Visit note: compact servo motor for an amplifier maker

The customer builds 200 V class servo amplifiers and sells them to machine builders as matched sets. They need an AC servo motor with an absolute encoder, without brake or gearbox, for small indexing and pick-and-place axes. They plan 100,000 a year and want a works cost of about 65 euros.

**Rating**
- 200 W at 3000 r/min: 0.64 N m continuous, 2.2 N m peak. Short moves up to 6000 r/min.
- Supply: three-phase, 119 V and 1.3 A rated, 4.6 A peak, 250 Hz at 3000 r/min.
- Position to 22 bits a turn. The turn count is kept on the amplifier's battery, so machines need no homing.

**Fit**
- 60 mm square mount: pilot 50 h7, 3 mm high; four M5 bolts on a 70 mm circle.
- Plain shaft, 14 h6, reaching 30 mm from the mounting face.
- At most 85 mm behind the mounting face, and 43 mm from the shaft axis on the plug side. Elsewhere it stays within the 60 mm square.
- At most 1.1 kg; many ride on moving axes.
- Their power plug has four ways at 3.1 mm pitch and M2 screws on 20 x 11.7 mm. Their encoder plug has nine ways in two rows at 2 mm pitch and M2 screws on 15 x 10 mm. Both go on the same side.

**Duty and surroundings**
- 245 N radial at the middle of the shaft, with 98 N axial either way. Bearings should last 10,000 h at rated speed under these loads.
- 40 °C air, bolted to an aluminium plate of 250 x 250 x 6 mm. Winding within thermal class B (130 °C).
- IP65 with both plugs on, except at the shaft opening.
- Must pass 1500 V from winding to earth and a 25 A earth bond test.

Returns worry them most. A motor opened in the field loses its encoder setting, so nobody should get into it by undoing the wrong screws.

## Design

**What the rating fixes**

250 Hz at 3000 r/min means 250 × 60 / 3000 = 5 pole pairs, so the rotor has ten poles. The current limits ask for 0.64 / 1.3 = 0.49 N m/A at rated load and 2.2 / 4.6 = 0.48 at peak.

The bearings stand 46.1 mm apart between centres, and the 245 N acts 19.4 mm in front of the first. The front bearing therefore carries 245 × 65.5 / 46.1 = 348 N and the rear one 103 N. The rear one also takes the thrust.

**A body of resin between two castings**

One option is an aluminium housing with the wound core fitted into it. The core is 56.4 mm across inside a 60 mm square, which leaves 1.8 mm of wall at the flats. That housing needs a machined bore, potting and a separate sealed socket. The wires to that socket are one more joint to make and seal.

I mould a thermoset body round the wound core instead. The same shot insulates the winding, carries its heat and holds the power socket, whose top stays at 38.8 mm, inside the 43 mm limit. This replaces several operations, which suits the cost aim. The price is that a burnt winding cannot be repaired.

Flange and rear bracket are die-cast A380, turned only at their fits and faces. In aluminium they weigh about 0.10 kg by estimate. In iron they would add some 0.17 kg, nearly a fifth of the motor's mass, on axes that have to carry it.

**Twelve teeth, wound in the open**

A one-piece core would have to be wound through slot mouths 1.2 mm wide, too narrow for a winding needle and its guide. So the core is twelve separate teeth of 0.35 mm M270-35A sheet, 72 to a stack, stamped and locked in a progressive die. Each is wound from outside with 90 turns in seven ordered layers. Tongues and grooves then set the teeth into a ring, which is laser welded.

Four coils in series should give about 101 V between lines at 3000 r/min, an estimate still to be tested. That makes √3 × 101 / 314 = 0.56 N m/A before losses, against the 0.49 needed.

**Heat and insulation**

At 4.1 ohms a phase, about 5.5 hot, the copper loses 3 × 1.3² × 5.5 = 28 W. The body is therefore ordered as an alumina-filled compound of 2 W/m K. I estimate 110 to 118 °C at the winding's hottest point on the stated plate. An ordinary compound of 0.8 W/m K would add about 18 K and use up class B.

Each tooth has a 0.6 mm polyamide liner moulded round it in one piece, so no seam opens the iron to the wire. It is ordered as heat-stabilised PA66 of class B. Resin fills the 1.2 mm between neighbouring coils, and at least 0.8 mm covers the live lead ends at the rear face.

For the earth bond, a copper strap of 1.6 × 0.5 = 0.8 mm² joins the earth contact, the core and a brass post. The post comes through the rear bracket, where a cranked tag connects the two. The tie screws bond the flange. The bracket is painted, so the seats of the tag and of these screws must be bare metal.

**Keeping the magnets on at 6000 r/min**

Ten NdFeB magnets are bonded to flats on the rotor core. Peak torque puts 2200 / (12.65 × 10) = 17 N on each, about 0.1 MPa over its glued face. A metal tube over them would need a close fit and would carry eddy currents. Glass tape 0.2 mm thick takes whatever size the magnets have. With 33 g of magnets at a radius of 14 mm, its hoop stress at 6000 r/min is about 6 MPa. The taped rotor measures 31 mm in a 32 mm bore, leaving a 0.5 mm air gap.

**Bearings that keep the encoder gap**

If only a spring held the shaft endwise, the 98 N thrust would overcome the 60 N wave washer and shift the code disc. So the rear 6000 bearing is fixed both ways: outside between a shoulder and a bevelled circlip, inside between the shaft's shoulder and the encoder hub. The front bearing floats on the washer.

The front bearing is a 6003. Its 17 mm bore passes over the shaft's 16.4 mm collar, which stands 0.5 mm proud of the pilot so that a coupling pushed home runs clear. A 15 mm bore would leave a shoulder of only 0.5 mm on a 14 mm shaft.

With a catalogue rating of 6.0 kN the front bearing lasts (6000 / 348)³ million turns, about 28,000 h. The rear one sees up to 98 + 60 = 158 N of thrust, an equivalent load of about 310 N. At 4.55 kN that gives about 17,500 h. The C45 shaft bends at only 245 × 11.5 / 258 = 11 MPa in its 13.8 mm relief. Tripled for the notch at the collar that is 33 MPa, and peak torque adds about 4 MPa of shear, against a fatigue strength of some 250 MPa.

**Twenty-two bits in 24 mm**

A housed encoder would have to fit with its coupling and a cover into 85 − 52.5 = 32.5 mm behind the bracket. It also brings a second housing and second bearings, which the cost aim speaks against. I build the encoder from open parts: a 26 mm reflective glass disc on a turned hub, read across 1.5 mm by a 22-bit chip under the board. A ring magnet is there for the turn count, but the board has no sensor to read it yet.

The disc has 0.15 mm of room each way on its hub. Left there, it could err by 0.15 / 10.8 rad, or 48 arcmin. It is centred by its track to 0.003 mm, about 1 arcmin, before the glue is cured. The board is a closed disc on a walled carrier, so the wires cannot reach anything that turns.

**Sockets, seals and closed screws**

Both sockets are moulded round their threaded inserts. The encoder socket sits on the PBT cover, turned 9.5°. Six wires about 100 mm long run from it to a plug on the board, so the cover can lie beside the motor while they are connected.

An O-ring at each end of the body is squeezed from 1.5 to 1.15 mm, and the cover's gasket from 2 to 1.6 mm. The cover keeps a screwdriver off all four tie screws, so it must come off before the end shields can be parted from the body. With cross-head screws of its own, anyone could take it off and reach the encoder. Its four M3 screws therefore have a pinned six-lobe drive, size T10, which common screwdrivers do not turn.

**Order of assembly**

1. The teeth are moulded over, wound, joined, wired and cast into the body, whose spigots are then turned.
2. The rear bearing and its circlip go into the bracket, and the bracket is pressed onto the finished rotor by the inner ring.
3. The stator is guided over the rotor. The front bearing, 35 mm across, cannot pass the 32 mm bore, so it follows.
4. The flange, tie screws and earth tag are fitted, then hub, carrier and board.
5. Gasket, harness plug and cover close the motor. It is calibrated against a reference encoder, and the angle to the poles is stored.

For encoder service, four screws free the cover; they need a T10 bit with a hole for the pin.

**Check against the brief**

- **Mount, shaft, plug patterns, supply frequency:** met: pilot 50 h7, 3 mm high, and four bolts on 70 mm; shaft 14 h6, 30 mm out; four ways at 3.1 mm with screws on 20 × 11.7 mm, nine at 2 mm with screws on 15 × 10 mm; ten poles for 250 Hz.
- **Size:** met, 76.6 mm of 85 behind the face, 38.8 mm of 43 on the plug side, 60 mm square elsewhere.
- **Mass:** met, 0.91 kg of the 1.1 allowed.
- **200 W, 0.64 and 2.2 N m at the stated voltage and currents:** to be tested.
- **6000 r/min:** to be tested. The winding's own voltage reaches about 202 V there, so the amplifier must weaken the field; the customer has still to be asked whether theirs can.
- **Shaft loads and bearing life:** the shaft's strength is met by calculation. With the bearings in line the weaker one lasts 17,500 h against 10,000; with the tilt named below, life isn't shown yet.
- **Class B:** to be tested in a heat run; the margin is about 12 K at worst.
- **IP65, 1500 V and earth bond:** to be tested.
- **Position:** the chip gives 22 bits. Accuracy is to be tested. The battery turn count is missed so far: the board, as modelled, still lacks the sensor and circuit for it. Before release it must gain a magnetic sensor that reads the ring magnet and a counter fed by the amplifier's battery; their room, current draw and price have to be worked out.
- **Closed against opening:** met. No screwdriver reaches the tie screws while the cover is on, and its own four screws turn only with the matching pinned six-lobe bit.
- **Cost:** not costed, so the 65 euros isn't shown; parts, tools and station times have to be priced at 100,000 a year. The moulded body, die castings, die-locked stacks and taped rotor serve it.

Two weak spots remain. The bearing seats can lie 0.09 mm out of line from position errors and spigot play together, which tilts the shaft by 0.09 / 46.1 rad, about 7 arcmin. Bearing life must be worked out with this tilt before release; if it falls below 10,000 h, the 0.025 mm positions of seats and spigots must be tightened. The sensor chip's connections must also be checked against its data sheet before boards are ordered.

design.py (build123d, millimetres) builds the pieces and their assembly, and ends with product, the parts list, where each made piece names the folder of its shop programs. Its other words: bodies: what moves as one, the first standing still; joins: how the copies of a body hold; joints: a tree, each at 0 in the pose drawn; flexible: thin and springy; cables: drawn only; order: each copy with the way it comes from, and how far; show: about six seconds of the product at work; stands: false if it is held, hung or bolted down; mounted: what a wall, door or bench holds; in_place: wound, tied or threaded where it sits; yearly: how many are made in a year; spec: the ratings, loads, sizes and flows of such a product; drives: what moves each axis; tolerances: datums, sizes and fits that matter, by piece. Part 1 of 2:

FILE: design.py
"""AC servo motor, 200 W, 60 mm flange, ten poles, absolute encoder, no brake.

The motor's own frame: Z runs along the shaft from the mounting face to the rear, Y points to the sockets.
"""

from functools import cache
from math import atan2, cos, degrees, radians, sin, tan

from build123d import *


# ---- Flange: the usual 60 mm servo mount, pilot 50 h7, four M5 bolts on a 70 circle
FRAME, FRAME_R = 60, 4.2
FLANGE_T = 7
FLANGE_PARTING, PARTING_STEP, FLANGE_EDGE_R, BOLT_CHAMFER = 1.2, 0.1, 0.4, 0.3
PILOT_D, PILOT_H = 50, 3
BOLT_PCD, BOLT_HOLE, BOLT_SEAT = 70, 5.8, 19.7
SHAFT_HOLE = 17.2
FRONT_SEAT_FLOOR, FRONT_HUB_D, FRONT_HUB_END = -1.6, 40, 9.4
FLANGE_FLOOR, FLANGE_RIB_TOP = 3.2, 4.7
RIB_W, RIBS, FLANGE_RIB_TURN = 2, 8, 22.5
STOCK = 0.5  # on the turned faces of the die castings
VESTIGE_D, VESTIGE_H = 2.2, 0.5  # the most that is left of a small moulding's gate; body resin or potting closes round it

# ---- Outside of body, rear bracket and cover
BODY_FRONT, BODY_REAR, BRACKET_REAR, COVER_FRONT, LENGTH = 7.8, 45.4, 52.5, 53.3, 76.6
BODY_HALF, FLUTE, FLUTE_R, FLUTE_LIP = 29.9, 19.7, 5, 0.8
DRAFT = 0.5
TIE_AT, COVER_SCREW_AT = (16.6, 27), (-16.4, 26.5)
M3, M3_PITCH, M3_CLEAR = 3, 0.5, 3.4
SPIGOT_D, SPIGOT_H, SPIGOT_PLAY, RECESS_DEPTH = 52, 2.5, 0.01, 2.8
CORD, GROOVE_D, GROOVE_DEPTH = 1.5, 55.8, 1.15  # O-ring 52 x 1.5, squeezed 23%
LABEL_L, LABEL_W, LABEL_T, LABEL_R, LABEL_Z = 27, 24, 0.1, 1, 26

# ---- Stator: twelve teeth
TEETH = 12
CORE_D, BORE_D, SHEET_T, SHEETS = 56.4, 32, 0.35, 72
TOOTH_W, SHOE_BACK, YOKE_FACE = 4.2, 16.9, 25.2
WELD_GROOVE_D, TONGUE_D, TONGUE_R, TONGUE_PLAY = 1, 1, 27.1, 0.04
INTERLOCK_D, INTERLOCK_GRIP, INTERLOCK_H, INTERLOCKS = 1.2, 0.01, 0.18, ((18.5, 0), (25.8, 0))
CORE_L, CORE_MID = SHEETS * SHEET_T, 26.3
CORE_FRONT, CORE_REAR = CORE_MID - CORE_L / 2, CORE_MID + CORE_L / 2
LINER, SLOT_GAP = 0.6, 1.2  # a web of resin fills the gap between neighbouring coils, from the slot's mouth to the yoke
INNER_CHEEK_BACK, INNER_CHEEK_H = 16.6, 2.4
CHEEK_BACK, CHEEK_W, CHEEK_H = 26.6, 10.8, 4.4
TERMINAL_D, TERMINAL_L, TERMINAL_X, TERMINAL_Y, TERMINAL_FOOT = 0.8, 4.5, 25.5, 3, 1.2
PIN_TOP = CORE_REAR + TERMINAL_FOOT + TERMINAL_L  # all live leads end here, under the resin of the body's rear face
NOTCH_W, NOTCH_DEPTH, NOTCH_BACK = 1.9, 1.5, CHEEK_BACK + 0.1
WIRE_D, WIRE_OVER_ENAMEL, LAYERS = 0.375, 0.42, (16, 16, 16, 15, 12, 9, 6)  # turns in each ordered layer; 4.1 ohms a phase
TURNS, COIL_BUILD = sum(LAYERS), WIRE_OVER_ENAMEL * (1 + (len(LAYERS) - 1) * cos(radians(30)))
RESIN_FLOOR, RESIN_STOCK, SHUT_OFF = 9.9, 0.3, 0.04

# ---- Connection board and protective earth
LINK_BOARD_Z, LINK_BOARD_T, LINK_BOARD_D, LINK_BOARD_BORE = CORE_REAR + CHEEK_H, 1, 54.6, 37
LINK_TAB, LEAD_PLAY, WIRE_POINT = (-13, 1, 31.3), 0.2, 0.15
EARTH_TOOTH, EARTH_PIN_L, EARTH_EAR_R = 4, 10, 2
EARTH_ANGLE, EARTH_SCREW_ANGLE = 360 * EARTH_TOOTH / TEETH, 155
STRAP_Z, STRAP_T, STRAP_W, STRAP_EYE_D = LINK_BOARD_Z + LINK_BOARD_T, 0.5, 1.6, 2.4  # 0.8 mm2 of copper
EARTH_POST_R, EARTH_POST_D, EARTH_HOLE, EARTH_PIP_D, EARTH_KNURL_L, EARTH_THREAD_L = 19.6, 4.5, 5.1, 2, 2.4, 6
EARTH_LEAD_W, EARTH_LEAD_L = 0.15, 0.6  # a slim lead-in leaves the post a flat face for the earth tag
TAG_T, TAG_W, TAG_EYE_D, TAG_RISE, TAG_BEND_R, TAG_BEND = 0.5, 3, 6.6, 1.2, 0.5, 45

# ---- Power socket: four contacts, plug held by four M2 screws
POWER_AT = (-6, 33.3, 36.4)
PAD_W, PAD_FRONT, PAD_TOP, PAD_R = 27.4, 27, 33.15, 0.7
POWER_PLATE = (24.6, 16.2, 2)
POWER_INSERTS = (20, 11.7)
POWER_GATE_AT, POWER_GATE_D = (3.1, -2), 1.8  # on a stud under the plate, where the body's resin is deep
SHROUD, SHROUD_H, SHROUD_WALL, SHROUD_CORNER = (14.1, 7.1), 5.5, 0.8, 0.8
SHROUD_KEY, SHROUD_KEYS = (0.9, 1.2), ((1, -1), (-2.2, 1), (4.1, 1))
MOAT_ROOT, MOAT_CORNER, MOAT_R, MOAT_DEPTH = 8.2, (6, 5.6), 1, 1
POLE_PANEL, POLE_PANEL_Y, POLE_PANEL_DEPTH = (1.9, 1.9), -1.6, 0.1
CONTACT_D, CONTACT_PITCH, CONTACT_OFFSET, CONTACT_TIP, CONTACT_BEND, CONTACT_POINT = 1.1, 3.1, 0.5, 4.5, 1.5, 0.3
CONTACT_TAIL_Y = POWER_AT[1] - POWER_PLATE[2] - CONTACT_BEND
CONTACT_TAIL = PIN_TOP - POWER_AT[2] - CONTACT_OFFSET
M2, M2_PITCH = 2, 0.4
INSERT_D, INSERT_L, INSERT_HOLE_L, INSERT_BOSS_D, INSERT_BOSS_L = 2.7, 3, 3.5, 4.4, 4.3

# ---- Shaft: 14 h6 for a clamp coupling
SHAFT_D, SHAFT_OUT = 14, 30
RELIEF_D, RELIEF_START, COLLAR_D = 13.8, -5.6, 16.4
COLLAR_Z = -PILOT_H - 0.5  # a hub that is pushed home clears the pilot's face
END_THREAD, END_PITCH, END_THREAD_L = 4, 0.7, 12
FRONT_BEARING, FRONT_BEARING_Z = (17, 35, 10, 22.8), -0.6  # 6003: bore, outside, width, inner ring
REAR_BEARING, REAR_BEARING_Z = (10, 26, 8, 15.1), 46.5  # 6000
FRONT_SHOULDER_D, CORE_SEAT_D, REAR_SHOULDER_D, SHAFT_END = 22, 20.06, 13.5, 59  # the core's seat over its knurl
HUB_THREAD_L = 7
INDEX_R, INDEX_D, INDEX_L, INDEX_DEPTH, INDEX_HOLE = 3.3, 1.5, 6, 3.2, 1.55  # spring pin ISO 8752

# ---- Rotor: ten poles
POLES = 10
ROTOR_SHEET_T, ROTOR_SHEETS, ROTOR_BORE, FACET = 0.5, 50, 20, 12.6
ROTOR_L = ROTOR_SHEETS * ROTOR_SHEET_T
ROTOR_FRONT = CORE_MID - ROTOR_L / 2
ROTOR_INTERLOCK_R, ROTOR_INTERLOCK_H = 11.3, 0.25
MAGNET_W, MAGNET_T, MAGNET_EDGE, MAGNET_CHAMFER = 7.4, 2.65, 1.7, 0.2
MAGNET_PLAY, NIB_H, NIB_R, BOND = 0.2, 0.5, 0.2, 0.05
RING_D, RING_T, SLEEVE_WALL = 2 * (FACET + BOND + MAGNET_T), 2, 0.2
WAVE_WASHER, WAVE_T, WAVE_PRESS = (29, 34.4), 0.4, 0.2
CIRCLIP_D, CIRCLIP_T, CIRCLIP_EDGE, CIRCLIP_BEVEL = 27, 1.07, 0.84, 15  # bevelled ring VHO-102, as it sits
CIRCLIP_GROOVE_D, CIRCLIP_RELIEF = 28, 0.2

# ---- Rear bracket inside
BRACKET_FLOOR, REAR_HUB_D, REAR_HUB_NOSE = 50.2, 31, 43.3
BRACKET_RIBS, BRACKET_RIB_TOP, BRACKET_RIB_TURN = 6, 48.6, 20
DECK_D, DECK_Z, REGISTER_D, REGISTER_Z, REAR_HOLE = 46, 56.5, 28, 58, 21
DECK_SCREW_R, CARRIER_SCREW_ANGLES = 19.3, (0, 180)

# ---- Encoder
HUB_Z = REAR_BEARING_Z + REAR_BEARING[2]
HUB_D, HUB_L, HUB_BORE, HUB_BORE_L = 14, 7.8, 9.99, 5  # 0.01 tight on the shaft
HUB_LEAD_D, HUB_LEAD_L = 10.3, 2.2  # the index pin enters before the fit grips
HUB_FLANGE_D, HUB_FLANGE_Z, HUB_FLANGE_T = 18, 4.5, 1.5
HUB_NECK_D, MAGNET_PILOT_D, MAGNET_SEAT_Z = 11.3, 9.9, 7.2  # the neck leaves the disc 0.15 each way to be centred by its track
HUB_SCREW_HEAD_D, HUB_SCREW_HEAD_H = 6, 0.8
DISC_D, DISC_BORE, DISC_T, TRACK_R = 26, 11.6, 1, 10.8
DISC_Z = HUB_Z + HUB_FLANGE_Z + HUB_FLANGE_T
TURN_MAGNET = (13, 10, 1)
SENSOR, OPTICAL_GAP = (5, 5, 0.9), 1.5
BOARD_Z = DISC_Z + DISC_T + OPTICAL_GAP + SENSOR[2]
BOARD_D, BOARD_T = 44, 1.2  # a closed disc: it keeps the harness off all that turns
CARRIER_D, CARRIER_T, CARRIER_WALL, CARRIER_RIB_W, CARRIER_PLAY = 45, 2, 1.6, 1.2, 0.2
POST_R, POST_ANGLES, PEG_ANGLES = 18.6, (90, 210, 330), (45, 270)
POST_D, POST_HOLE, BOARD_HOLE, PEG_D, PEG_HOLE = 4.8, 1.8, 2.5, 1.4, 1.6
HEADER_AT, HARNESS_D, HARNESS_PITCH = (0, -13.1), 0.6, 0.8
HEADER, PLUG, PLUG_PITCH, PLUG_SEAT = (8, 4.4, 4.9), (7, 2.6, 5), 1, 1.3  # Molex Pico-Clasp, six ways, for 105 C

# ---- Encoder cover
COVER_HALF, COVER_FLUTE = 29.8, 19.6
POCKET_SIDE, POCKET_FLOOR, POCKET_R = 12, 22.6, 3
LUG_TOP, GUARD_TOP, COVER_EDGE_R, POCKET_EDGE_R, GUARD_EDGE_R = 57.2, 60, 0.7, 0.8, 0.5
COVER_WALL, COVER_RIB_W = 1.9, 1.3
CEILING_R, ROOM_ARM_R, ROOM_CORNER_R, RIB_ROOT_R = COVER_WALL / 2, 1.3, 3, 0.5  # the cover's inside corners
GASKET_T, GASKET_ROOM, GASKET_LIP, GASKET_INSET, GASKET_W = 2, 1.6, 0.85, 0.95, 2.45  # squeezed 20% in a rebate of the rim
DAIS_X, DAIS_TOP, DAIS_FOOT, DAIS_R = (-4.8, 23.8), 32.1, 30.2, 3
DAIS_KINK, DAIS_TAIL, DAIS_RAMP = 62.7, 21.6, -7.9

# ---- Encoder socket: nine pins, plug held by four M2 screws
SIGNAL_AT, SIGNAL_TURN = (9.9, DAIS_TOP, 64.9), 9.5
SIGNAL_PLATE, SIGNAL_PLATE_R = (23.8, 18, 1.2), 4.5
SIGNAL_RIM_W, SIGNAL_RIM_H, SIGNAL_RIM_GAP, SIGNAL_RIM_PLAY = 0.85, 0.6, 7.2, 0.25
TOWER, TOWER_R, TOWER_H, TOWER_WAIST = (19, 14), 2, 5, (10, 9.1)
SIGNAL_INSERTS, INSERT_SINK, INSERT_SINK_R = (15, 10), 0.3, 1.9
MOUTH, KEY, MOUTH_SLOT = (10.4, 7.4), (1.7, 1.7), (5, 7.9)
END_NOTCH_W, PANEL, PANEL_Y, PANEL_DEPTH = 4.2, (6.4, 1.8), 5.8, 0.15
TEE_NECK, TEE_HEAD, TEE_ROOT, TEE_SEAT = (12.4, 3.2), (17, 5.3), 5.8, 0.9
WELL_X, WELL_Y, WELL_R, WELL_SPIGOT = 7.2, (-5.4, 7.2), 2, 1.2
BLOCK_FLOOR, BLOCK_PLAY = (-1, 0.3), 0.1
BLOCK_GATE_AT, BLOCK_GATE_D = (-4, 0.6), 1.4  # under the floor, where the short row has no pin
POTTING_DEPTH = 4.1
PIN_D, PIN_L, PIN_TIP, PIN_PITCH, PIN_ROWS = 0.6, 8.2, 4.7, 2, (-1.35, 0.95)
PIN_FLAT, PIN_FLAT_L, PIN_TAPER_L = (0.4 * PIN_D, 1.96 * PIN_D), 2.7, 1.2 * PIN_D

# ---- Pan head screws with captive washers, JIS B 1188
SCREW_HEAD_D, SCREW_HEAD_H, SPRING_WASHER_T, PLAIN_WASHER_D, PLAIN_WASHER_T = 5.5, 2, 0.7, 6, 0.5
TIE_SCREW_L, TIE_THREAD_L, COVER_SCREW_L, SHORT_SCREW_L, EARTH_SCREW_L = 50, 12, 12, 8, 6


def polar(r, angle):
    return r * cos(radians(angle)), r * sin(radians(angle))


def four(x, y):
    """A point and its three quarter turns about the axis."""
    return [(x, y), (-y, x), (-x, -y), (y, -x)]


def lean(height, angle=DRAFT):
    return height * tan(radians(angle))


def level(z, sketch):
    return Plane.XY.offset(z) * sketch


def profile(*points, rounds=(), radius=1):
    """A half section of (r, z) points to revolve about Z; the points numbered in rounds are filleted."""
    with BuildSketch() as half:
        Polygon(*points, align=None)
        if rounds:
            fillet([half.vertices().sort_by_distance((*points[k], 0))[0] for k in rounds], radius)
    return Plane.XZ * half.sketch


def patch(x0, x1, y0, y1, radius=0):
    with BuildSketch() as area:
        with Locations(((x0 + x1) / 2, (y0 + y1) / 2)):
            RectangleRounded(x1 - x0, y1 - y0, radius) if radius else Rectangle(x1 - x0, y1 - y0)
    return area.sketch


def grid(size):
    return [(sx * size[0] / 2, sy * size[1] / 2) for sx, sy in ((1, 1), (-1, 1), (-1, -1), (1, -1))]


def centred(size, radius=0):
    return patch(-size[0] / 2, size[0] / 2, -size[1] / 2, size[1] / 2, radius)


def spots(places, diameter):
    with BuildSketch() as area:
        with Locations(*places):
            Circle(diameter / 2)
    return area.sketch


def polygon(*points):
    with BuildSketch() as area:
        Polygon(*points, align=None)
    return area.sketch


def around(sketch, count, start=0):
    with BuildSketch() as pattern:
        with PolarLocations(0, count, start):
            add(sketch)
    return pattern.sketch


def drafted(sketch, z0, z1, angle=DRAFT):
    """The sketch extruded from z0 to z1, its walls leaning inward on the way (outward at a negative angle)."""
    way, solids = (0, 0, 1 if z1 > z0 else -1), []
    for face in sketch.faces():
        with BuildPart() as prism:
            extrude(level(z0, face), abs(z1 - z0), dir=way)
            draft([wall for wall in prism.faces() if abs(wall.normal_at().Z) < 0.5], Plane((0, 0, z0), z_dir=way), angle)
        solids += prism.solids()
    return Part() + solids


def fluted(half, flute):
    """The motor's square section, with a flute at each corner for the mounting bolts."""
    with BuildSketch() as section:
        Rectangle(2 * half, 2 * half)
        with Locations(*four(flute + 10, flute + 10)):
            RectangleRounded(20, 20, FLUTE_R, mode=Mode.SUBTRACT)
        chamfer([v for v in section.vertices() if max(abs(v.X), abs(v.Y)) > half - 0.01], FLUTE_LIP)
    return section.sketch


def spigot_recess(face, way):
    """The half section of an end shield's seat for the body's spigot and its O-ring; way points into the metal."""
    seat, groove = SPIGOT_D / 2, GROOVE_D / 2
    points = [(seat - 2, -1), (groove, -1), (groove, GROOVE_DEPTH), (seat + 0.3, GROOVE_DEPTH), (seat, GROOVE_DEPTH + 0.3), (seat, RECESS_DEPTH), (seat - 2, RECESS_DEPTH)]
    return profile(*[(r, face + way * depth) for r, depth in points])


# ---------------------------------------------------------------- end shields


BOLTS = four(*polar(BOLT_PCD / 2, 45))
EARTH_PIN_AT, EARTH_POST_AT = polar(CORE_D / 2, EARTH_ANGLE), polar(EARTH_POST_R, EARTH_ANGLE)


@cache
def flange_casting():
    back, pocket, hub, seat = BODY_FRONT + STOCK, SPIGOT_D / 2 - STOCK, FRONT_HUB_D / 2, FRONT_BEARING[1] / 2 - 0.35
    with BuildPart() as casting:
        add(drafted(centred((FRAME, FRAME), FRAME_R), FLANGE_PARTING, back, 1.7))
        add(drafted(centred([FRAME - 2 * PARTING_STEP] * 2, FRAME_R - PARTING_STEP), FLANGE_PARTING, -STOCK, 4))
        add(drafted(around(patch(BOLT_SEAT, FRAME, BOLT_SEAT, FRAME, FLUTE_R), 4), FLANGE_T, back, -15), mode=Mode.SUBTRACT)
        fillet([edge for edge in casting.edges().filter_by(Plane.XY).filter_by_position(Axis.Z, FLANGE_T - 0.01, FLANGE_T + 0.01)
                if max(abs(edge.center().X), abs(edge.center().Y)) > FRAME / 2 - FRAME_R / 2], FLANGE_EDGE_R)
        revolve(profile((0, -PILOT_H), (PILOT_D / 2 + 0.3, -PILOT_H), (PILOT_D / 2 + STOCK, -STOCK), (PILOT_D / 2 + 2, -STOCK), (PILOT_D / 2 + 2, 0), (0, 0), rounds=[2], radius=0.6))
        revolve(profile((0, back), (pocket, back), (pocket - 0.45, FLANGE_FLOOR), (0, FLANGE_FLOOR), rounds=[2]), mode=Mode.SUBTRACT)
        revolve(profile((0, FRONT_HUB_END), (hub, FRONT_HUB_END), (hub + 0.45, FLANGE_FLOOR + 1), (hub + 1.4, FLANGE_FLOOR), (0, FLANGE_FLOOR)))
        add(drafted(around(patch(hub - 0.5, pocket + 0.5, -RIB_W / 2, RIB_W / 2), RIBS, FLANGE_RIB_TURN), FLANGE_FLOOR, FLANGE_RIB_TOP, 7))
        floor, mouth, hole = FRONT_SEAT_FLOOR + STOCK, FRONT_HUB_END, SHAFT_HOLE / 2 - 0.4
        revolve(profile((0, mouth), (seat, mouth), (seat - 0.55, floor), (hole, floor), (hole - 0.25, -PILOT_H), (0, -PILOT_H), rounds=[2], radius=0.8), mode=Mode.SUBTRACT)
        add(drafted(spots(BOLTS, BOLT_HOLE - 0.5), FLANGE_T, -STOCK, 3.5), mode=Mode.SUBTRACT)
        with Locations(*[(*at, FLANGE_T) for at in BOLTS]):
            Cone(BOLT_HOLE / 2 - 1, BOLT_HOLE / 2 + BOLT_CHAMFER, 1 + BOLT_CHAMFER, align=(Align.CENTER, Align.CENTER, Align.MAX), mode=Mode.SUBTRACT)
    return casting.part


def make_flange():
    pilot, seat, far = PILOT_D / 2, FRONT_BEARING[1] / 2, FRAME
    with BuildPart() as flange:
        add(flange_casting())
        revolve(profile((far, 0), (pilot, 0), (pilot, 0.3 - PILOT_H), (pilot - 0.3, -PILOT_H), (far, -PILOT_H)), mode=Mode.SUBTRACT)
        revolve(profile((SPIGOT_D / 2 - 2, BODY_FRONT), (far, BODY_FRONT), (far, FRONT_HUB_END + 1), (SPIGOT_D / 2 - 2, FRONT_HUB_END + 1)), mode=Mode.SUBTRACT)
        revolve(spigot_recess(BODY_FRONT, -1), mode=Mode.SUBTRACT)
        revolve(profile((0, FRONT_HUB_END), (seat + 0.5, FRONT_HUB_END), (seat, FRONT_HUB_END - 0.5),
                        (seat, FRONT_SEAT_FLOOR), (SHAFT_HOLE / 2, FRONT_SEAT_FLOOR), (SHAFT_HOLE / 2, -PILOT_H), (0, -PILOT_H)), mode=Mode.SUBTRACT)
        with Locations(*[Location(at, (180, 0, 0)) for at in BOLTS]):
            CounterSinkHole(BOLT_HOLE / 2, BOLT_HOLE / 2 + 0.2, counter_sink_angle=90)
        with Locations(*[Location(at, (180, 0, 0)) for at in four(*TIE_AT)]):
            CounterSinkHole(M3 / 2, M3 / 2 + 0.3, counter_sink_angle=90)
    return flange.part


def deck_screws():
    return [polar(DECK_SCREW_R, angle) for angle in (*CARRIER_SCREW_ANGLES, EARTH_SCREW_ANGLE)]


@cache
def bracket_casting():
    front, back, pocket, hub, seat = BODY_REAR - STOCK, BRACKET_REAR + STOCK, SPIGOT_D / 2 - STOCK, REAR_HUB_D / 2, REAR_BEARING[1] / 2 - 0.35
    nose, floor, top, hole = REAR_HUB_NOSE, HUB_Z - STOCK, REGISTER_Z, REAR_HOLE / 2 - 0.4
    with BuildPart() as casting:
        add(drafted(fluted(BODY_HALF, FLUTE), front, back, 1.7))
        revolve(profile((0, BRACKET_REAR), (DECK_D / 2 + 2, BRACKET_REAR), (DECK_D / 2 + 2, back), (DECK_D / 2 + STOCK, back), (DECK_D / 2 + 0.3, DECK_Z + STOCK),
                        (REGISTER_D / 2 + STOCK, DECK_Z + STOCK), (REGISTER_D / 2 + 0.35, top), (0, top), rounds=[3, 5], radius=0.6))
        revolve(profile((0, front), (pocket, front), (pocket - 0.45, BRACKET_FLOOR), (0, BRACKET_FLOOR), rounds=[2]), mode=Mode.SUBTRACT)
        revolve(profile((0, nose), (hub - 0.1, nose), (hub + 0.35, BRACKET_FLOOR - 1), (hub + 1.3, BRACKET_FLOOR), (0, BRACKET_FLOOR)))
        add(drafted(around(patch(hub - 0.5, pocket + 0.5, -RIB_W / 2, RIB_W / 2), BRACKET_RIBS, BRACKET_RIB_TURN), BRACKET_FLOOR, BRACKET_RIB_TOP, 7))
        revolve(profile((0, nose), (seat, nose), (seat - 0.55, floor), (hole, floor), (hole - 0.35, top), (0, top), rounds=[2], radius=0.8), mode=Mode.SUBTRACT)
    return casting.part


def circlip_flank(r):
    """The z of the circlip's bevel, and of the groove's flank on which it wedges the bearing against its shoulder."""
    return REAR_BEARING_Z - CIRCLIP_EDGE - lean(CIRCLIP_D / 2 - r, CIRCLIP_BEVEL)


def make_rear_bracket():
    seat, register, deck, far, top = REAR_BEARING[1] / 2, REGISTER_D / 2, DECK_D / 2, FRAME, REGISTER_Z + 1
    groove, relief = CIRCLIP_GROOVE_D / 2, REAR_BEARING_Z + CIRCLIP_RELIEF
    with BuildPart() as bracket:
        add(bracket_casting())
        revolve(profile((SPIGOT_D / 2 - 2, BODY_REAR), (far, BODY_REAR), (far, BODY_REAR - 1), (SPIGOT_D / 2 - 2, BODY_REAR - 1)), mode=Mode.SUBTRACT)
        revolve(spigot_recess(BODY_REAR, 1), mode=Mode.SUBTRACT)
        revolve(profile((0, REAR_HUB_NOSE), (seat + 0.4, REAR_HUB_NOSE), (seat, REAR_HUB_NOSE + 0.4),
                        (seat, circlip_flank(seat)), (groove, circlip_flank(groove)), (groove, relief), (seat, relief), (seat, HUB_Z),
                        (REAR_HOLE / 2, HUB_Z), (REAR_HOLE / 2, top), (0, top)), mode=Mode.SUBTRACT)
        revolve(profile((0, top), (0, REGISTER_Z), (register - 0.3, REGISTER_Z), (register, REGISTER_Z - 0.3), (register, DECK_Z), (deck - 0.5, DECK_Z),
                        (deck, DECK_Z - 0.5), (deck, BRACKET_REAR), (far, BRACKET_REAR), (far, top)), mode=Mode.SUBTRACT)
        with Locations(Plane.XY.offset(DECK_Z)):
            with Locations(*four(*TIE_AT)):
                Hole(M3_CLEAR / 2)
            with Locations(*four(*COVER_SCREW_AT), *deck_screws()):
                Hole(M3 / 2)
            with Locations(EARTH_POST_AT):
                Hole(EARTH_HOLE / 2)
    return bracket.part


# ---------------------------------------------------------------- stator


def slot_edge(x):
    """How far a tooth's insulator and coil may reach sideways, x along the tooth."""
    return lean(x, 180 / TEETH) - SLOT_GAP / 2 / cos(radians(180 / TEETH))


def core_outline(bore=BORE_D):
    """The groove in each tooth's back keys the core in the resin; the earth pin is welded into one."""
    with BuildSketch() as ring:
        Circle(CORE_D / 2)
        Circle(bore / 2, mode=Mode.SUBTRACT)
        with PolarLocations(CORE_D / 2, TEETH):
            Circle(WELD_GROOVE_D / 2, mode=Mode.SUBTRACT)
    return ring.sketch


def slot_corners():
    """One slot, lying along +X, from its mouth round the back of the shoes to the yoke."""
    turned = lambda x, y: Vector(x, y).rotate(Axis.Z, -180 / TEETH)
    root, heel = turned(SHOE_BACK, TOOTH_W / 2), turned(YOKE_FACE, TOOTH_W / 2)
    neck = (SHOE_BACK - SLOT_GAP / 2 * sin(radians(180 / TEETH))) / cos(radians(180 / TEETH))
    side = [(BORE_D / 2 - 1, -SLOT_GAP / 2), (neck, -SLOT_GAP / 2), (root.X, root.Y), (heel.X, heel.Y)]
    return [*side, (YOKE_FACE / cos(radians(180 / TEETH)), 0), *[(x, -y) for x, y in reversed(side)]]


@cache
def tooth_outline():
    """One tooth. Each stack is wound by itself; tongue and groove then set the twelve to a ring."""
    half = 180 / TEETH
    with BuildSketch() as tooth:
        add(core_outline())
        Polygon((0, 0), polar(CORE_D, -half), polar(CORE_D, half), align=None, mode=Mode.INTERSECT)
        with Locations(Rot(Z=half), Rot(Z=-half)):
            Polygon(*slot_corners(), align=None, mode=Mode.SUBTRACT)
        add(spots([polar(TONGUE_R, half)], TONGUE_D))
        add(spots([polar(TONGUE_R, -half)], TONGUE_D + TONGUE_PLAY), mode=Mode.SUBTRACT)
    return tooth.sketch


def lamination(outline, thickness, interlocks, peg_h=0):
    """A sheet with half-sheared pegs that lock in the pits of the next; with none, the pierced sheet that ends a stack."""
    with BuildPart() as sheet:
        extrude(outline, thickness)
        extrude(spots(interlocks, INTERLOCK_D), peg_h or thickness, mode=Mode.SUBTRACT)
        if peg_h:
            extrude(level(thickness, spots(interlocks, INTERLOCK_D + INTERLOCK_GRIP)), peg_h)
    return sheet.part


def make_stator_lamination():
    return lamination(tooth_outline(), SHEET_T, INTERLOCKS, INTERLOCK_H)


def make_stator_end_lamination():
    return lamination(tooth_outline(), SHEET_T, INTERLOCKS)


def tooth_stack():
    with BuildPart() as stack:
        extrude(tooth_outline(), CORE_L / 2, both=True)
    return stack.part


COIL_X, COIL_Y = (SHOE_BACK + LINER, YOKE_FACE - LINER), TOOTH_W / 2 + LINER
TERMINALS_AT = [(TERMINAL_X, side * TERMINAL_Y) for side in (-1, 1)]


def across(x0, x1, half_length):
    return Plane.XZ * patch(x0, x1, -half_length, half_length)


@cache
def bobbin():
    """The insulator's outside, with the iron still in it; z = 0 is the middle of the stack."""
    end, reach = CORE_L / 2, slot_edge(CHEEK_BACK)
    with BuildPart() as body:
        extrude(across(INNER_CHEEK_BACK, COIL_X[0], end + INNER_CHEEK_H), reach, both=True, taper=DRAFT)
        extrude(across(COIL_X[1], CHEEK_BACK, end + CHEEK_H), reach, both=True, taper=DRAFT)
        extrude(across(SHOE_BACK, YOKE_FACE, end + LINER), COIL_Y, both=True)
        for side in (1, -1):
            extrude(polygon((0, side * slot_edge(0)), (CORE_D, side * slot_edge(CORE_D)), (0, side * CORE_D)), CORE_L, both=True, mode=Mode.SUBTRACT)
        for x0, x1 in ((0, SHOE_BACK), (YOKE_FACE, CORE_D)):  # the shoe's tips and the yoke's joints stay bare
            extrude(patch(x0, x1, -CORE_D, CORE_D), end, both=True, mode=Mode.SUBTRACT)
        with Locations(*[(YOKE_FACE, y * (CHEEK_W / 2 + 2), z * (end + LINER + CHEEK_H)) for y in (1, -1) for z in (1, -1)]):
            Box(6, 4, 2 * CHEEK_H, mode=Mode.SUBTRACT)  # ways for the resin between the cheeks
    return body.part


def make_tooth_insulator():
    """Moulded in one round the stack and two terminal pins: no seam opens the iron to the wire."""
    with BuildPart() as insulator:
        add(bobbin())
        add(tooth_stack(), mode=Mode.SUBTRACT)
        with Locations(*[(*at, CORE_L / 2 + CHEEK_H) for at in TERMINALS_AT]):
            Box(5, NOTCH_W, 2 * NOTCH_DEPTH, mode=Mode.SUBTRACT)
            Hole(TERMINAL_D / 2, CHEEK_H - TERMINAL_FOOT)
    return insulator.part


def coil_block(sunk=0):
    """The outside of the layers, which step up with the slot to the full build; sunk lets it into the cheeks."""
    knee = COIL_X[0] + (COIL_Y + COIL_BUILD - slot_edge(COIL_X[0])) / lean(1, 180 / TEETH)
    builds = [(x, min(slot_edge(x) - COIL_Y, COIL_BUILD)) for x in (COIL_X[0] - sunk, knee, COIL_X[1] + sunk)]
    with BuildPart() as block:
        loft([Plane.YZ.offset(x) * centred((2 * (COIL_Y + build), CORE_L + 2 * (LINER + build)), build) for x, build in builds], ruled=True)
    return block.part


def make_coil():
    # The wound wire as one body, its two ends wrapped round the terminal pins
    wrap = CORE_L / 2 + CHEEK_H - NOTCH_DEPTH
    with BuildPart() as coil:
        add(coil_block())
        Box(CORE_D, 2 * COIL_Y, CORE_L + 2 * LINER, mode=Mode.SUBTRACT)
        with BuildSketch(Plane.XY.offset(wrap + 0.05)):
            with Locations(*TERMINALS_AT):
                Circle(TERMINAL_D / 2 + WIRE_D)
                Rectangle(2, WIRE_D, align=(Align.MAX, Align.CENTER))
                Circle(TERMINAL_D / 2, mode=Mode.SUBTRACT)
        extrude(amount=WIRE_D)
    return coil.part


def wire_pin(diameter, length):
    with BuildPart() as pin:
        extrude(spots([(0, 0)], diameter), length)
        chamfer(pin.edges().filter_by(GeomType.CIRCLE), WIRE_POINT)
    return pin.part


def make_terminal_pin():
    return wire_pin(TERMINAL_D, TERMINAL_L)


def make_core_earth_pin():
    return wire_pin(WELD_GROOVE_D, EARTH_PIN_L)


def terminals():
    """Start and end pin of each coil in turn."""
    return [tuple(Vector(at).rotate(Axis.Z, 360 * k / TEETH))[:2] for k in range(TEETH) for at in TERMINALS_AT]


def contact_tails():
    """Power contacts 1 to 4: earth, U, V, W."""
    return [(POWER_AT[0] + (k - 1.5) * CONTACT_PITCH, CONTACT_TAIL_Y) for k in range(4)]


def link_board_outline():
    with BuildSketch() as outline:
        Circle(LINK_BOARD_D / 2)
        add(patch(LINK_TAB[0], LINK_TAB[1], LINK_BOARD_BORE / 2, LINK_TAB[2], 1))
        add(spots([EARTH_PIN_AT], 2 * EARTH_EAR_R))
        fillet([v for v in outline.vertices() if Vector(v).length < LINK_TAB[2] - 1.5 and v.Y > LINK_BOARD_BORE / 2], 1)
        Circle(LINK_BOARD_BORE / 2, mode=Mode.SUBTRACT)
    return outline.sketch


def make_connection_board():
    with BuildPart() as board:
        extrude(link_board_outline(), LINK_BOARD_T)
        for places, lead in ((terminals(), TERMINAL_D), (contact_tails(), CONTACT_D), ([EARTH_PIN_AT], WELD_GROOVE_D)):
            extrude(spots(places, lead + LEAD_PLAY), LINK_BOARD_T, mode=Mode.SUBTRACT)
    return board.part


STRAP_LEADS = [(contact_tails()[0], CONTACT_D), (EARTH_PIN_AT, WELD_GROOVE_D), (EARTH_POST_AT, EARTH_PIP_D)]


def strap_outline():
    contact, pin, post = (at for at, _ in STRAP_LEADS)
    with BuildSketch() as outline:
        for leg in (Edge.make_line(contact, pin), Edge.make_line(pin, post)):
            SlotArc(leg, STRAP_W)
        add(spots([contact, pin], STRAP_EYE_D))
        add(spots([post], EARTH_POST_D))
        fillet([v for v in outline.vertices() if sum(edge.geom_type == GeomType.LINE for edge in outline.edges() if edge.distance_to(v) < 0.01) == 1], STRAP_T)
    return outline.sketch


def make_earth_strap():
    """Solid copper from the earth contact to the core's pin and on to the earth post; it lies on the board, away from the coils."""
    with BuildPart() as strap:
        extrude(strap_outline(), STRAP_T)
        for at, lead in STRAP_LEADS:
            extrude(spots([at], lead + LEAD_PLAY / 2), STRAP_T, mode=Mode.SUBTRACT)
    return strap.part


EARTH_POST_L = DECK_Z + TAG_RISE - STRAP_Z - STRAP_T


def earth_post_contour():
    side, pip = EARTH_POST_D / 2, EARTH_PIP_D / 2
    return [(pip, -STRAP_T), (pip, 0), (side, 0), (side, EARTH_POST_L - EARTH_LEAD_L), (side - EARTH_LEAD_W, EARTH_POST_L)]


def earth_post_hole():
    return end_hole(M3, M3_PITCH, EARTH_THREAD_L, 0.1)


def make_earth_post():
    """Its knurled foot is moulded in; it stands through the rear bracket, which it clocks. z = 0 lies on the strap."""
    hole = [(r, EARTH_POST_L - depth) for r, depth in earth_post_hole()]
    with BuildPart() as post:
        revolve(profile((0, -STRAP_T), *earth_post_contour(), *hole))
    return post.part


POWER_PLACE = Plane(POWER_AT, x_dir=(-1, 0, 0), z_dir=(0, 1, 0)).location
CONTACTS = [((1.5 - k) * CONTACT_PITCH, CONTACT_OFFSET) for k in range(4)]


@cache
def power_socket_base():
    with BuildPart() as base:
        extrude(centred(POWER_PLATE, 0.4), -POWER_PLATE[2])
        extrude(level(-POWER_PLATE[2], spots(grid(POWER_INSERTS), INSERT_BOSS_D)), POWER_PLATE[2] - INSERT_BOSS_L)
        add(drafted(spots([POWER_GATE_AT], POWER_GATE_D), -POWER_PLATE[2], -INSERT_BOSS_L))
    return base.part


def make_power_socket():
    """z = 0 is the plug's seating face; y points to the rear."""
    mouth = [size - 2 * SHROUD_WALL for size in SHROUD]
    with BuildPart() as socket:
        add(power_socket_base())
        with BuildSketch() as moat:  # reliefs beside the shroud
            Polygon((-MOAT_ROOT, SHROUD[1] / 2), (MOAT_ROOT, SHROUD[1] / 2), *grid([2 * size for size in MOAT_CORNER])[:2], align=None)
            fillet(moat.vertices().group_by(Axis.Y)[-1], MOAT_R)
            mirror(about=Plane.XZ)
        extrude(amount=-MOAT_DEPTH, mode=Mode.SUBTRACT)
        with BuildSketch() as shroud:
            Rectangle(*SHROUD)
            chamfer(shroud.vertices(), SHROUD_CORNER)
        extrude(amount=SHROUD_H, taper=DRAFT)
        add(drafted(centred(mouth, 0.5), SHROUD_H, 0), mode=Mode.SUBTRACT)
        chamfer(socket.faces().sort_by(Axis.Z)[-1].outer_wire().edges(), 0.3)
        chamfer(socket.faces().sort_by(Axis.Z)[-1].inner_wires()[0].edges(), 0.15)
        with BuildSketch():  # a sunk panel beside each contact
            with Locations(*[(x, POLE_PANEL_Y) for x, _ in CONTACTS]):
                Rectangle(*POLE_PANEL)
        extrude(amount=-POLE_PANEL_DEPTH, mode=Mode.SUBTRACT)
        with BuildSketch():  # three keys let the plug in one way only
            with Locations(*[(x, side * mouth[1] / 2) for x, side in SHROUD_KEYS]):
                Rectangle(*SHROUD_KEY)
        extrude(amount=SHROUD_H - 0.5, taper=DRAFT)
        extrude(spots(grid(POWER_INSERTS), INSERT_D), -INSERT_L, mode=Mode.SUBTRACT)
        extrude(spots(grid(POWER_INSERTS), M2), -INSERT_HOLE_L, mode=Mode.SUBTRACT)
        extrude(spots(CONTACTS, CONTACT_D), -POWER_PLATE[2], mode=Mode.SUBTRACT)
    return socket.part


@cache
def make_power_contact():
    low = -POWER_PLATE[2] - CONTACT_BEND
    with BuildPart() as contact:
        with BuildLine(Plane.YZ):
            FilletPolyline((0, CONTACT_TIP), (0, low), (CONTACT_TAIL, low), radius=CONTACT_BEND)
        with BuildSketch(Plane.XY.offset(CONTACT_TIP)):
            Circle(CONTACT_D / 2)
        sweep()
        chamfer([face.edge() for face in contact.faces().filter_by(GeomType.PLANE)], CONTACT_POINT)
    return contact.part


@cache
def core_ring(bore=BORE_D):
    with BuildPart() as core:
        with BuildSketch(Plane.XY.offset(CORE_FRONT)):
            add(core_outline(bore))
            add(around(polygon(*slot_corners()), TEETH, 180 / TEETH), mode=Mode.SUBTRACT)
        extrude(amount=CORE_L)
    return core.part


@cache
def bore_ends():
    """The body's bore beyond the core has twelve flats: there the mould shuts on the insulators' inner cheeks."""
    flats = polygon(*[polar((INNER_CHEEK_BACK + SHUT_OFF) / cos(radians(180 / TEETH)), 360 * (k + 0.5) / TEETH) for k in range(TEETH)])
    return drafted(flats, CORE_FRONT, BODY_FRONT, -DRAFT) + drafted(flats, CORE_REAR, BRACKET_REAR, -DRAFT)


@cache
def potted():
    """The room that the wound core, its board, the earth parts and the power socket take in the resin, which fills every slot."""
    with BuildPart() as tooth:  # the notches round the wire's ends count as full
        add([bobbin(), coil_block(0.2)])
        extrude(level(CORE_L / 2 + CHEEK_H - NOTCH_DEPTH, patch(COIL_X[1] - 1, NOTCH_BACK, -TERMINAL_Y - NOTCH_W / 2, TERMINAL_Y + NOTCH_W / 2)), NOTCH_DEPTH)
        extrude(level(CORE_L / 2 + CHEEK_H, patch(COIL_X[1], CHEEK_BACK, -CHEEK_W / 2, CHEEK_W / 2)), -NOTCH_DEPTH)
        extrude(level(CORE_L / 2, patch(CHEEK_BACK - 1, CHEEK_BACK + VESTIGE_H, -VESTIGE_D / 2, VESTIGE_D / 2)), CHEEK_H - NOTCH_DEPTH)
    with BuildPart() as room:
        add(core_ring())
        with Locations((0, 0, CORE_MID)), PolarLocations(0, TEETH):
            add(tooth.part)
        add(bore_ends(), mode=Mode.SUBTRACT)
        extrude(level(LINK_BOARD_Z, link_board_outline()), LINK_BOARD_T)
        extrude(level(LINK_BOARD_Z, spots(terminals(), TERMINAL_D)), PIN_TOP - LINK_BOARD_Z)
        extrude(level(STRAP_Z + STRAP_T, spots([EARTH_PIN_AT], WELD_GROOVE_D)), -EARTH_PIN_L)
        extrude(level(STRAP_Z, strap_outline()), STRAP_T)
        extrude(level(STRAP_Z, spots([EARTH_POST_AT], EARTH_POST_D)), STRAP_T + EARTH_POST_L)
        add(POWER_PLACE * power_socket_base())
        extrude(POWER_PLACE * level(-INSERT_BOSS_L, spots([POWER_GATE_AT], VESTIGE_D)), -VESTIGE_H)
        add([POWER_PLACE * Pos(at) * make_power_contact() for at in CONTACTS])
    return room.part

@cache
def body_moulding(stock):
    """The body's outside, with stock on its two faces and spigots."""
    front, rear, spigot = BODY_FRONT - stock, BODY_REAR + stock, (SPIGOT_D - SPIGOT_PLAY) / 2 + stock
    nose, tail, bore, cut = BODY_FRONT - SPIGOT_H, BODY_REAR + SPIGOT_H, BORE_D / 2 + SHUT_OFF, 0 if stock else 0.3
    with BuildPart() as pad:
        add(drafted(patch(-FLUTE, PAD_W - FLUTE, TIE_AT[1], FRAME), rear, PAD_FRONT))
        split(bisect_by=Plane.ZX.offset(PAD_TOP), keep=Keep.BOTTOM)
        fillet(pad.edges().filter_by(Axis.Y).group_by(Axis.Z)[0], PAD_R)
        fillet(pad.faces().sort_by(Axis.Y)[-1].edges().sort_by(Axis.Z)[:-1], PAD_R / 2)
    with BuildPart() as body:
        add(drafted(fluted(BODY_HALF, FLUTE), rear, front))
        add(pad.part)
        for root, tip, way in ((front, nose, 1), (rear, tail, -1)):
            revolve(profile((0, root), (spigot, root), (spigot - stock / 3, tip + way * (cut or 0.1)), (spigot - stock / 3 - (cut or 0.1), tip), (0, tip)))
        revolve(profile((0, nose), (FRONT_HUB_D / 2 + 2, nose), (FRONT_HUB_D / 2 + 1, RESIN_FLOOR - 0.3), (FRONT_BEARING[1] / 2 + 0.3, RESIN_FLOOR),
                        (bore + lean(CORE_MID - RESIN_FLOOR), RESIN_FLOOR), (bore, CORE_MID), (bore + lean(tail - CORE_MID), tail), (0, tail)), mode=Mode.SUBTRACT)
        add(bore_ends(), mode=Mode.SUBTRACT)
        for end in (front, rear):
            add(drafted(spots(four(*TIE_AT), M3_CLEAR - 0.1), CORE_MID, end, -DRAFT), mode=Mode.SUBTRACT)
    return body.part


def make_stator_body(stock=0):
    with BuildPart() as body:
        add(body_moulding(stock))
        add(potted(), mode=Mode.SUBTRACT)
    return body.part


def make_label():
    with BuildPart() as label:
        extrude(centred((LABEL_L, LABEL_W), LABEL_R), LABEL_T)
    return label.part


# ---------------------------------------------------------------- rotor

FRONT_JOURNAL = (FRONT_BEARING_Z - 0.6, FRONT_BEARING_Z + FRONT_BEARING[2])
CORE_SEAT = (ROTOR_FRONT - RING_T, ROTOR_FRONT + ROTOR_L + RING_T + 0.5)


def shaft_contour(stock=0):
    """(r, z) from the tip to the rear end, with grinding stock on the output end and both journals."""
    out, front, rear = (d / 2 + stock for d in (SHAFT_D, FRONT_BEARING[0], REAR_BEARING[0]))
    core, relief = CORE_SEAT_D / 2, RELIEF_D / 2
    return [(out - 0.5, -SHAFT_OUT), (out, 0.5 - SHAFT_OUT), (out, RELIEF_START), (relief, RELIEF_START + 0.4 + stock * 4), (relief, COLLAR_Z - 0.3), (relief + 0.3, COLLAR_Z),
            (COLLAR_D / 2 - 0.2, COLLAR_Z), (COLLAR_D / 2, COLLAR_Z + 0.2), (COLLAR_D / 2, FRONT_JOURNAL[0]), (front, FRONT_JOURNAL[0] + 0.5), (front, FRONT_JOURNAL[1]),
            (FRONT_SHOULDER_D / 2 - 0.3, FRONT_JOURNAL[1]), (FRONT_SHOULDER_D / 2, FRONT_JOURNAL[1] + 0.3), (FRONT_SHOULDER_D / 2, CORE_SEAT[0]), (core, CORE_SEAT[0]),
            (core, CORE_SEAT[1] - 0.5), (core - 0.3, CORE_SEAT[1]), (REAR_SHOULDER_D / 2, CORE_SEAT[1]), (REAR_SHOULDER_D / 2, REAR_BEARING_Z), (rear, REAR_BEARING_Z),
            (rear, SHAFT_END - 0.5), (rear - 0.4, SHAFT_END)]


def end_hole(thread, pitch, length, mouth=0.3):
    """(r, depth) of a tapped centre hole with its 60 degree seat."""
    drill, deep = (thread - pitch) / 2, length + 3 * pitch
    return [(thread / 2 + mouth, 0), (thread / 2, lean(mouth, 60)), (thread / 2, length), (drill, length), (drill, deep), (0, deep + lean(drill, 20))]


def make_shaft():
    tip = [(r, depth - SHAFT_OUT) for r, depth in reversed(end_hole(END_THREAD, END_PITCH, END_THREAD_L))]
    tail = [(r, SHAFT_END - depth) for r, depth in end_hole(M3, M3_PITCH, HUB_THREAD_L)]
    with BuildPart() as shaft:
        revolve(profile(*tip, *shaft_contour(), *tail))
        with Locations((INDEX_R, 0, SHAFT_END)):
            Hole(INDEX_D / 2, INDEX_DEPTH)
    return shaft.part


def make_index_pin():
    with BuildPart() as pin:
        add(wire_pin(INDEX_D, INDEX_L))
        extrude(spots([(0, 0)], INDEX_D - 0.6), INDEX_L, mode=Mode.SUBTRACT)
        extrude(patch(0, INDEX_D, -0.1, 0.1), INDEX_L, mode=Mode.SUBTRACT)
    return pin.part


def rotor_corners():
    """Ten flats for the magnets, with a nib between each two."""
    half = (MAGNET_W + MAGNET_PLAY) / 2
    pole = [(FACET + NIB_H, -half), (FACET, -half), (FACET, half), (FACET + NIB_H, half)]
    return [tuple(Vector(point).rotate(Axis.Z, 360 * k / POLES))[:2] for k in range(POLES) for point in pole]


ROTOR_INTERLOCKS = [polar(ROTOR_INTERLOCK_R, 360 * k / POLES) for k in range(0, POLES, 2)]


def rotor_outline():
    with BuildSketch() as outline:
        Polygon(*rotor_corners(), align=None)
        fillet(outline.vertices(), NIB_R)
        Circle(ROTOR_BORE / 2, mode=Mode.SUBTRACT)
    return outline.sketch


def make_rotor_lamination():
    return lamination(rotor_outline(), ROTOR_SHEET_T, ROTOR_INTERLOCKS, ROTOR_INTERLOCK_H)


def make_rotor_end_lamination():
    return lamination(rotor_outline(), ROTOR_SHEET_T, ROTOR_INTERLOCKS)


def make_magnet():
    with BuildPart() as magnet:
        with BuildSketch() as loaf:
            with BuildLine():
                sides = Polyline((MAGNET_EDGE, MAGNET_W / 2), (0, MAGNET_W / 2), (0, -MAGNET_W / 2), (MAGNET_EDGE, -MAGNET_W / 2))
                ThreePointArc(sides @ 1, (MAGNET_T, 0), sides @ 0)
            make_face()
            chamfer(loaf.vertices().group_by(Axis.X)[0], MAGNET_CHAMFER)
        extrude(amount=ROTOR_L)
    return magnet.part


def ring(outside, bore, height):
    with BuildPart() as part:
        with BuildSketch():
            Circle(outside / 2)
            Circle(bore / 2, mode=Mode.SUBTRACT)
        extrude(amount=height)
    return part.part


def make_rotor_sleeve():
    """Glass tape, wound on under tension and cured: it takes whatever size the magnets have, and has no eddy currents."""
    return ring(RING_D + 2 * SLEEVE_WALL, RING_D, ROTOR_L + 2 * RING_T)


def make_balance_ring():
    return ring(RING_D, ROTOR_BORE, RING_T)


def make_inner_ring(size):
    bore, _, width, land = size
    return ring(land, bore, width)


def make_outer_ring(size):
    _, outside, width, land = size
    with BuildPart() as race:
        revolve(profile((land / 2 + 0.1, 0.3), (outside / 2 - 2.5, 0.3), (outside / 2 - 2.5, 0), (outside / 2 - 0.3, 0), (outside / 2, 0.3), (outside / 2, width - 0.3),
                        (outside / 2 - 0.3, width), (outside / 2 - 2.5, width), (outside / 2 - 2.5, width - 0.3), (land / 2 + 0.1, width - 0.3)))
    return race.part


def make_wave_washer():
    wave = (FRONT_BEARING_Z - FRONT_SEAT_FLOOR + WAVE_PRESS - WAVE_T) / 2
    rims = [Edge.make_spline([(*polar(d / 2, a), wave * (1 - cos(radians(3 * a)))) for a in range(0, 360, 10)], periodic=True) for d in WAVE_WASHER]
    with BuildPart() as washer:
        add(Solid.extrude(Face.make_surface_from_curves(*rims), (0, 0, WAVE_T)))
    return washer.part


def make_circlip():
    """z = 0 lies on the bearing's outer ring."""
    rim = CIRCLIP_D / 2
    with BuildPart() as clip:
        with BuildSketch():
            Circle(rim)
            add(spots([(0.5, 0)], CIRCLIP_D - 4.4), mode=Mode.SUBTRACT)
            lugs = [polar(rim - 2.6, side * 20) for side in (1, -1)]
            add(spots(lugs, 4))
            add(spots(lugs, 1.6), mode=Mode.SUBTRACT)
            Polygon((0, 0), polar(CIRCLIP_D, -12), polar(CIRCLIP_D, 12), align=None, mode=Mode.SUBTRACT)
        extrude(amount=-CIRCLIP_T)
        revolve(profile(*[(r, circlip_flank(r) - REAR_BEARING_Z) for r in (rim - 2, rim + 1)], (rim + 1, -2 * CIRCLIP_T)), mode=Mode.SUBTRACT)
    return clip.part


def make_o_ring():
    with BuildPart() as seal:
        Torus((SPIGOT_D + CORD) / 2, CORD / 2)
    return seal.part


# ---------------------------------------------------------------- encoder


def hub_contour():
    top, neck, pilot = HUB_FLANGE_Z + HUB_FLANGE_T, HUB_NECK_D / 2, MAGNET_PILOT_D / 2
    return [(HUB_D / 2 - 0.2, 0), (HUB_D / 2, 0.2), (HUB_D / 2, HUB_FLANGE_Z), (HUB_FLANGE_D / 2, HUB_FLANGE_Z), (HUB_FLANGE_D / 2, top),
            (neck, top), (neck, MAGNET_SEAT_Z), (pilot, MAGNET_SEAT_Z), (pilot, HUB_L - 0.2), (pilot - 0.2, HUB_L)]


def hub_bore():
    lead, fit = HUB_LEAD_D / 2, HUB_BORE / 2
    return [(lead + 0.3, 0), (lead, 0.3), (lead, HUB_LEAD_L), (fit, HUB_LEAD_L + 0.4), (fit, HUB_BORE_L)]


def make_encoder_hub():
    with BuildPart() as hub:
        revolve(profile(*hub_contour(), (M3_CLEAR / 2, HUB_L), (M3_CLEAR / 2, HUB_BORE_L), *reversed(hub_bore())))
        with Locations((INDEX_R, 0, HUB_L)):
            Hole(INDEX_HOLE / 2)
    return hub.part


def make_code_disc():
    return ring(DISC_D, DISC_BORE, DISC_T)


def make_turn_magnet():
    return ring(*TURN_MAGNET)


POSTS, PEGS = [polar(POST_R, a) for a in POST_ANGLES], [polar(POST_R, a) for a in PEG_ANGLES]


def make_board_carrier():
    """Its wall keeps dust and stray light off the disc; z = 0 lies on the bracket's deck."""
    high, bore = BOARD_Z - DECK_Z, (REGISTER_D + CARRIER_PLAY) / 2
    with BuildPart() as carrier:
        with BuildSketch():
            Circle(CARRIER_D / 2)
            add(polygon((0, 0), polar(CARRIER_D, EARTH_ANGLE - 13), polar(CARRIER_D, EARTH_SCREW_ANGLE + 13)), mode=Mode.SUBTRACT)  # room for the earth tag
        extrude(amount=CARRIER_T)
        extrude(spots([(0, 0)], 2 * (bore + CARRIER_WALL)), high, taper=1)
        extrude(spots(POSTS, POST_D), high, taper=1)
        extrude(spots(PEGS, 2 * PEG_D), high, taper=1)
        with BuildSketch():
            with Locations(*[Rot(Z=a) * Pos((bore + POST_R) / 2, 0) for a in POST_ANGLES + PEG_ANGLES]):
                Rectangle(POST_R - bore, CARRIER_RIB_W)
        extrude(amount=high - 1, taper=DRAFT)
        with Locations(*[(*at, high) for at in PEGS]):
            Cylinder(PEG_D / 2, BOARD_T + 0.6, align=(Align.CENTER, Align.CENTER, Align.MIN))
        chamfer(carrier.edges().group_by(Axis.Z)[-1], 0.3)
        revolve(profile((0, 0), (bore + 0.4, 0), (bore, 0.4), (bore, CARRIER_T), (bore - 0.1, high), (0, high)), mode=Mode.SUBTRACT)
        extrude(spots(deck_screws()[:2], M3_CLEAR), CARRIER_T, mode=Mode.SUBTRACT)
        add(drafted(spots(POSTS, POST_HOLE), high, 1.4), mode=Mode.SUBTRACT)
    return carrier.part


def make_encoder_board():
    with BuildPart() as board:
        with BuildSketch():
            Circle(BOARD_D / 2)
            add(spots(POSTS, BOARD_HOLE), mode=Mode.SUBTRACT)
            add(spots(PEGS, PEG_HOLE), mode=Mode.SUBTRACT)
        extrude(amount=BOARD_T)
    return board.part


def make_optical_sensor():
    with BuildPart() as sensor:
        extrude(centred(SENSOR), -SENSOR[2])
    return sensor.part


def make_board_header():
    with BuildPart() as header:
        extrude(centred(HEADER), HEADER[2])
        extrude(level(PLUG_SEAT, centred((PLUG[0] - 0.04, PLUG[1] - 0.04))), HEADER[2], mode=Mode.SUBTRACT)
        extrude(level(PLUG_SEAT, patch(1, 2, 0, HEADER[1])), HEADER[2], mode=Mode.SUBTRACT)  # keyway
    return header.part


def make_harness_plug():
    with BuildPart() as plug:
        extrude(centred(PLUG), PLUG[2])
        extrude(patch(1.1, 1.9, 0, HEADER[1] / 2), PLUG[2])
        extrude(level(PLUG[2], centred((HEADER[0], PLUG[1]))), -1)
    return plug.part


TAG_WAY = Vector(EARTH_POST_AT) - Vector(deck_screws()[2])
TAG_SPAN = TAG_WAY.length


def tag_outline(span):
    with BuildSketch() as outline:
        add(spots([(0, 0), (span, 0)], TAG_EYE_D))
        add(patch(0, span, -TAG_W / 2, TAG_W / 2))
        fillet([v for v in outline.vertices() if abs(v.Y) > TAG_W / 4], 1)
    return outline.sketch


def make_earth_tag():
    """Links the earth post to the bracket; its crank gives to the post's height. z = 0 lies on the deck."""
    run, middle = TAG_RISE / lean(1, TAG_BEND), TAG_T / 2
    with BuildPart() as tag:
        with BuildSketch(Plane.XZ):
            with BuildLine():
                FilletPolyline((-TAG_EYE_D, middle), ((TAG_SPAN - run) / 2, middle), ((TAG_SPAN + run) / 2, middle + TAG_RISE), (TAG_SPAN + TAG_EYE_D, middle + TAG_RISE),
                               radius=TAG_BEND_R + middle)
            trace(line_width=TAG_T)
        extrude(amount=TAG_EYE_D, both=True)
        extrude(tag_outline(TAG_SPAN), TAG_RISE + TAG_T, mode=Mode.INTERSECT)
        extrude(spots([(0, 0), (TAG_SPAN, 0)], M3_CLEAR), TAG_RISE + TAG_T, mode=Mode.SUBTRACT)
    return tag.part


# ---------------------------------------------------------------- cover and encoder socket

SIGNAL_PLACE = Plane(SIGNAL_AT, x_dir=(-cos(radians(SIGNAL_TURN)), 0, -sin(radians(SIGNAL_TURN))), z_dir=(0, 1, 0)).location


def pocket(hand, top=FRAME):
    """A screw pocket beside a flute: hand -1 for the cover's own screws, 1 for the tie screws."""
    with BuildSketch() as outline:
        add(patch(*sorted((hand * POCKET_SIDE, hand * (POCKET_FLOOR + 3))), POCKET_FLOOR, top))
        fillet(outline.vertices().sort_by_distance((0, 0, 0))[0], POCKET_R)
    return outline.sketch


def guard_pockets(top=FRAME):
    """The tie screws' pockets, but for the one under the socket."""
    with BuildSketch() as pockets:
        with PolarLocations(0, 3, 90, 270):
            add(pocket(1, top))
    return pockets.sketch


def cross(inset, arm_r=0.6, corner_r=0):
    """The cover's section between its eight pockets, moved inward by inset; its corners behind the flutes are rounded, or else chamfered."""
    arm, floor, half = POCKET_SIDE - inset, POCKET_FLOOR - inset, COVER_HALF - inset
    with BuildSketch() as section:
        Rectangle(2 * floor, 2 * floor)
        fillet(section.vertices(), corner_r) if corner_r else chamfer(section.vertices(), 2.9 - 0.58 * inset)
        Rectangle(2 * arm, 2 * half)
        Rectangle(2 * half, 2 * arm)
        fillet([v for v in section.vertices() if abs(min(abs(v.X), abs(v.Y)) - arm) < 0.01 and max(abs(v.X), abs(v.Y)) < floor + 0.01], POCKET_R + inset)
        fillet([v for v in section.vertices() if max(abs(v.X), abs(v.Y)) > half - 0.01], arm_r)
    return section.sketch


@cache
def cover_room():
    """The inside of the cover, with the gasket's rebate and four ribs that centre it on the bracket's deck; its corners are rounded."""
    with BuildPart() as room:
        add(drafted(cross(COVER_WALL, ROOM_ARM_R, ROOM_CORNER_R), COVER_FRONT, LENGTH - COVER_WALL))
        fillet(room.faces().sort_by(Axis.Z)[-1].edges(), CEILING_R)
        add(drafted(around(patch(DECK_D / 2 - 0.05, COVER_HALF, -COVER_RIB_W / 2, COVER_RIB_W / 2), 4, 45), LENGTH - COVER_WALL, COVER_FRONT), mode=Mode.SUBTRACT)
        ribs = ShapeList(edge for edge in room.edges() if offsets(edge)[1] - offsets(edge)[0] < COVER_RIB_W)
        roots = [edge for edge in ribs if edge.center().Z > COVER_FRONT + 1 and edge.geom_type != GeomType.LINE]
        fillet(roots + ribs.group_by(Axis.Z)[-1], RIB_ROOT_R)
        extrude(level(COVER_FRONT, cross(GASKET_LIP)), BRACKET_REAR + GASKET_ROOM - COVER_FRONT)
    return room.part


@cache
def head_recesses():
    """Room for the tie screws' heads under the cover's guards."""
    with BuildPart() as recesses:
        add(drafted(guard_pockets(COVER_HALF + 5), COVER_FRONT, LUG_TOP, 3))
        add(drafted(pocket(1, DAIS_FOOT + 0.1), COVER_FRONT, LUG_TOP, 3))
    return recesses.part


def well_outline(play=0):
    return patch(play - WELL_X, WELL_X - play, WELL_Y[0] + play, WELL_Y[1] - play, WELL_R - play)
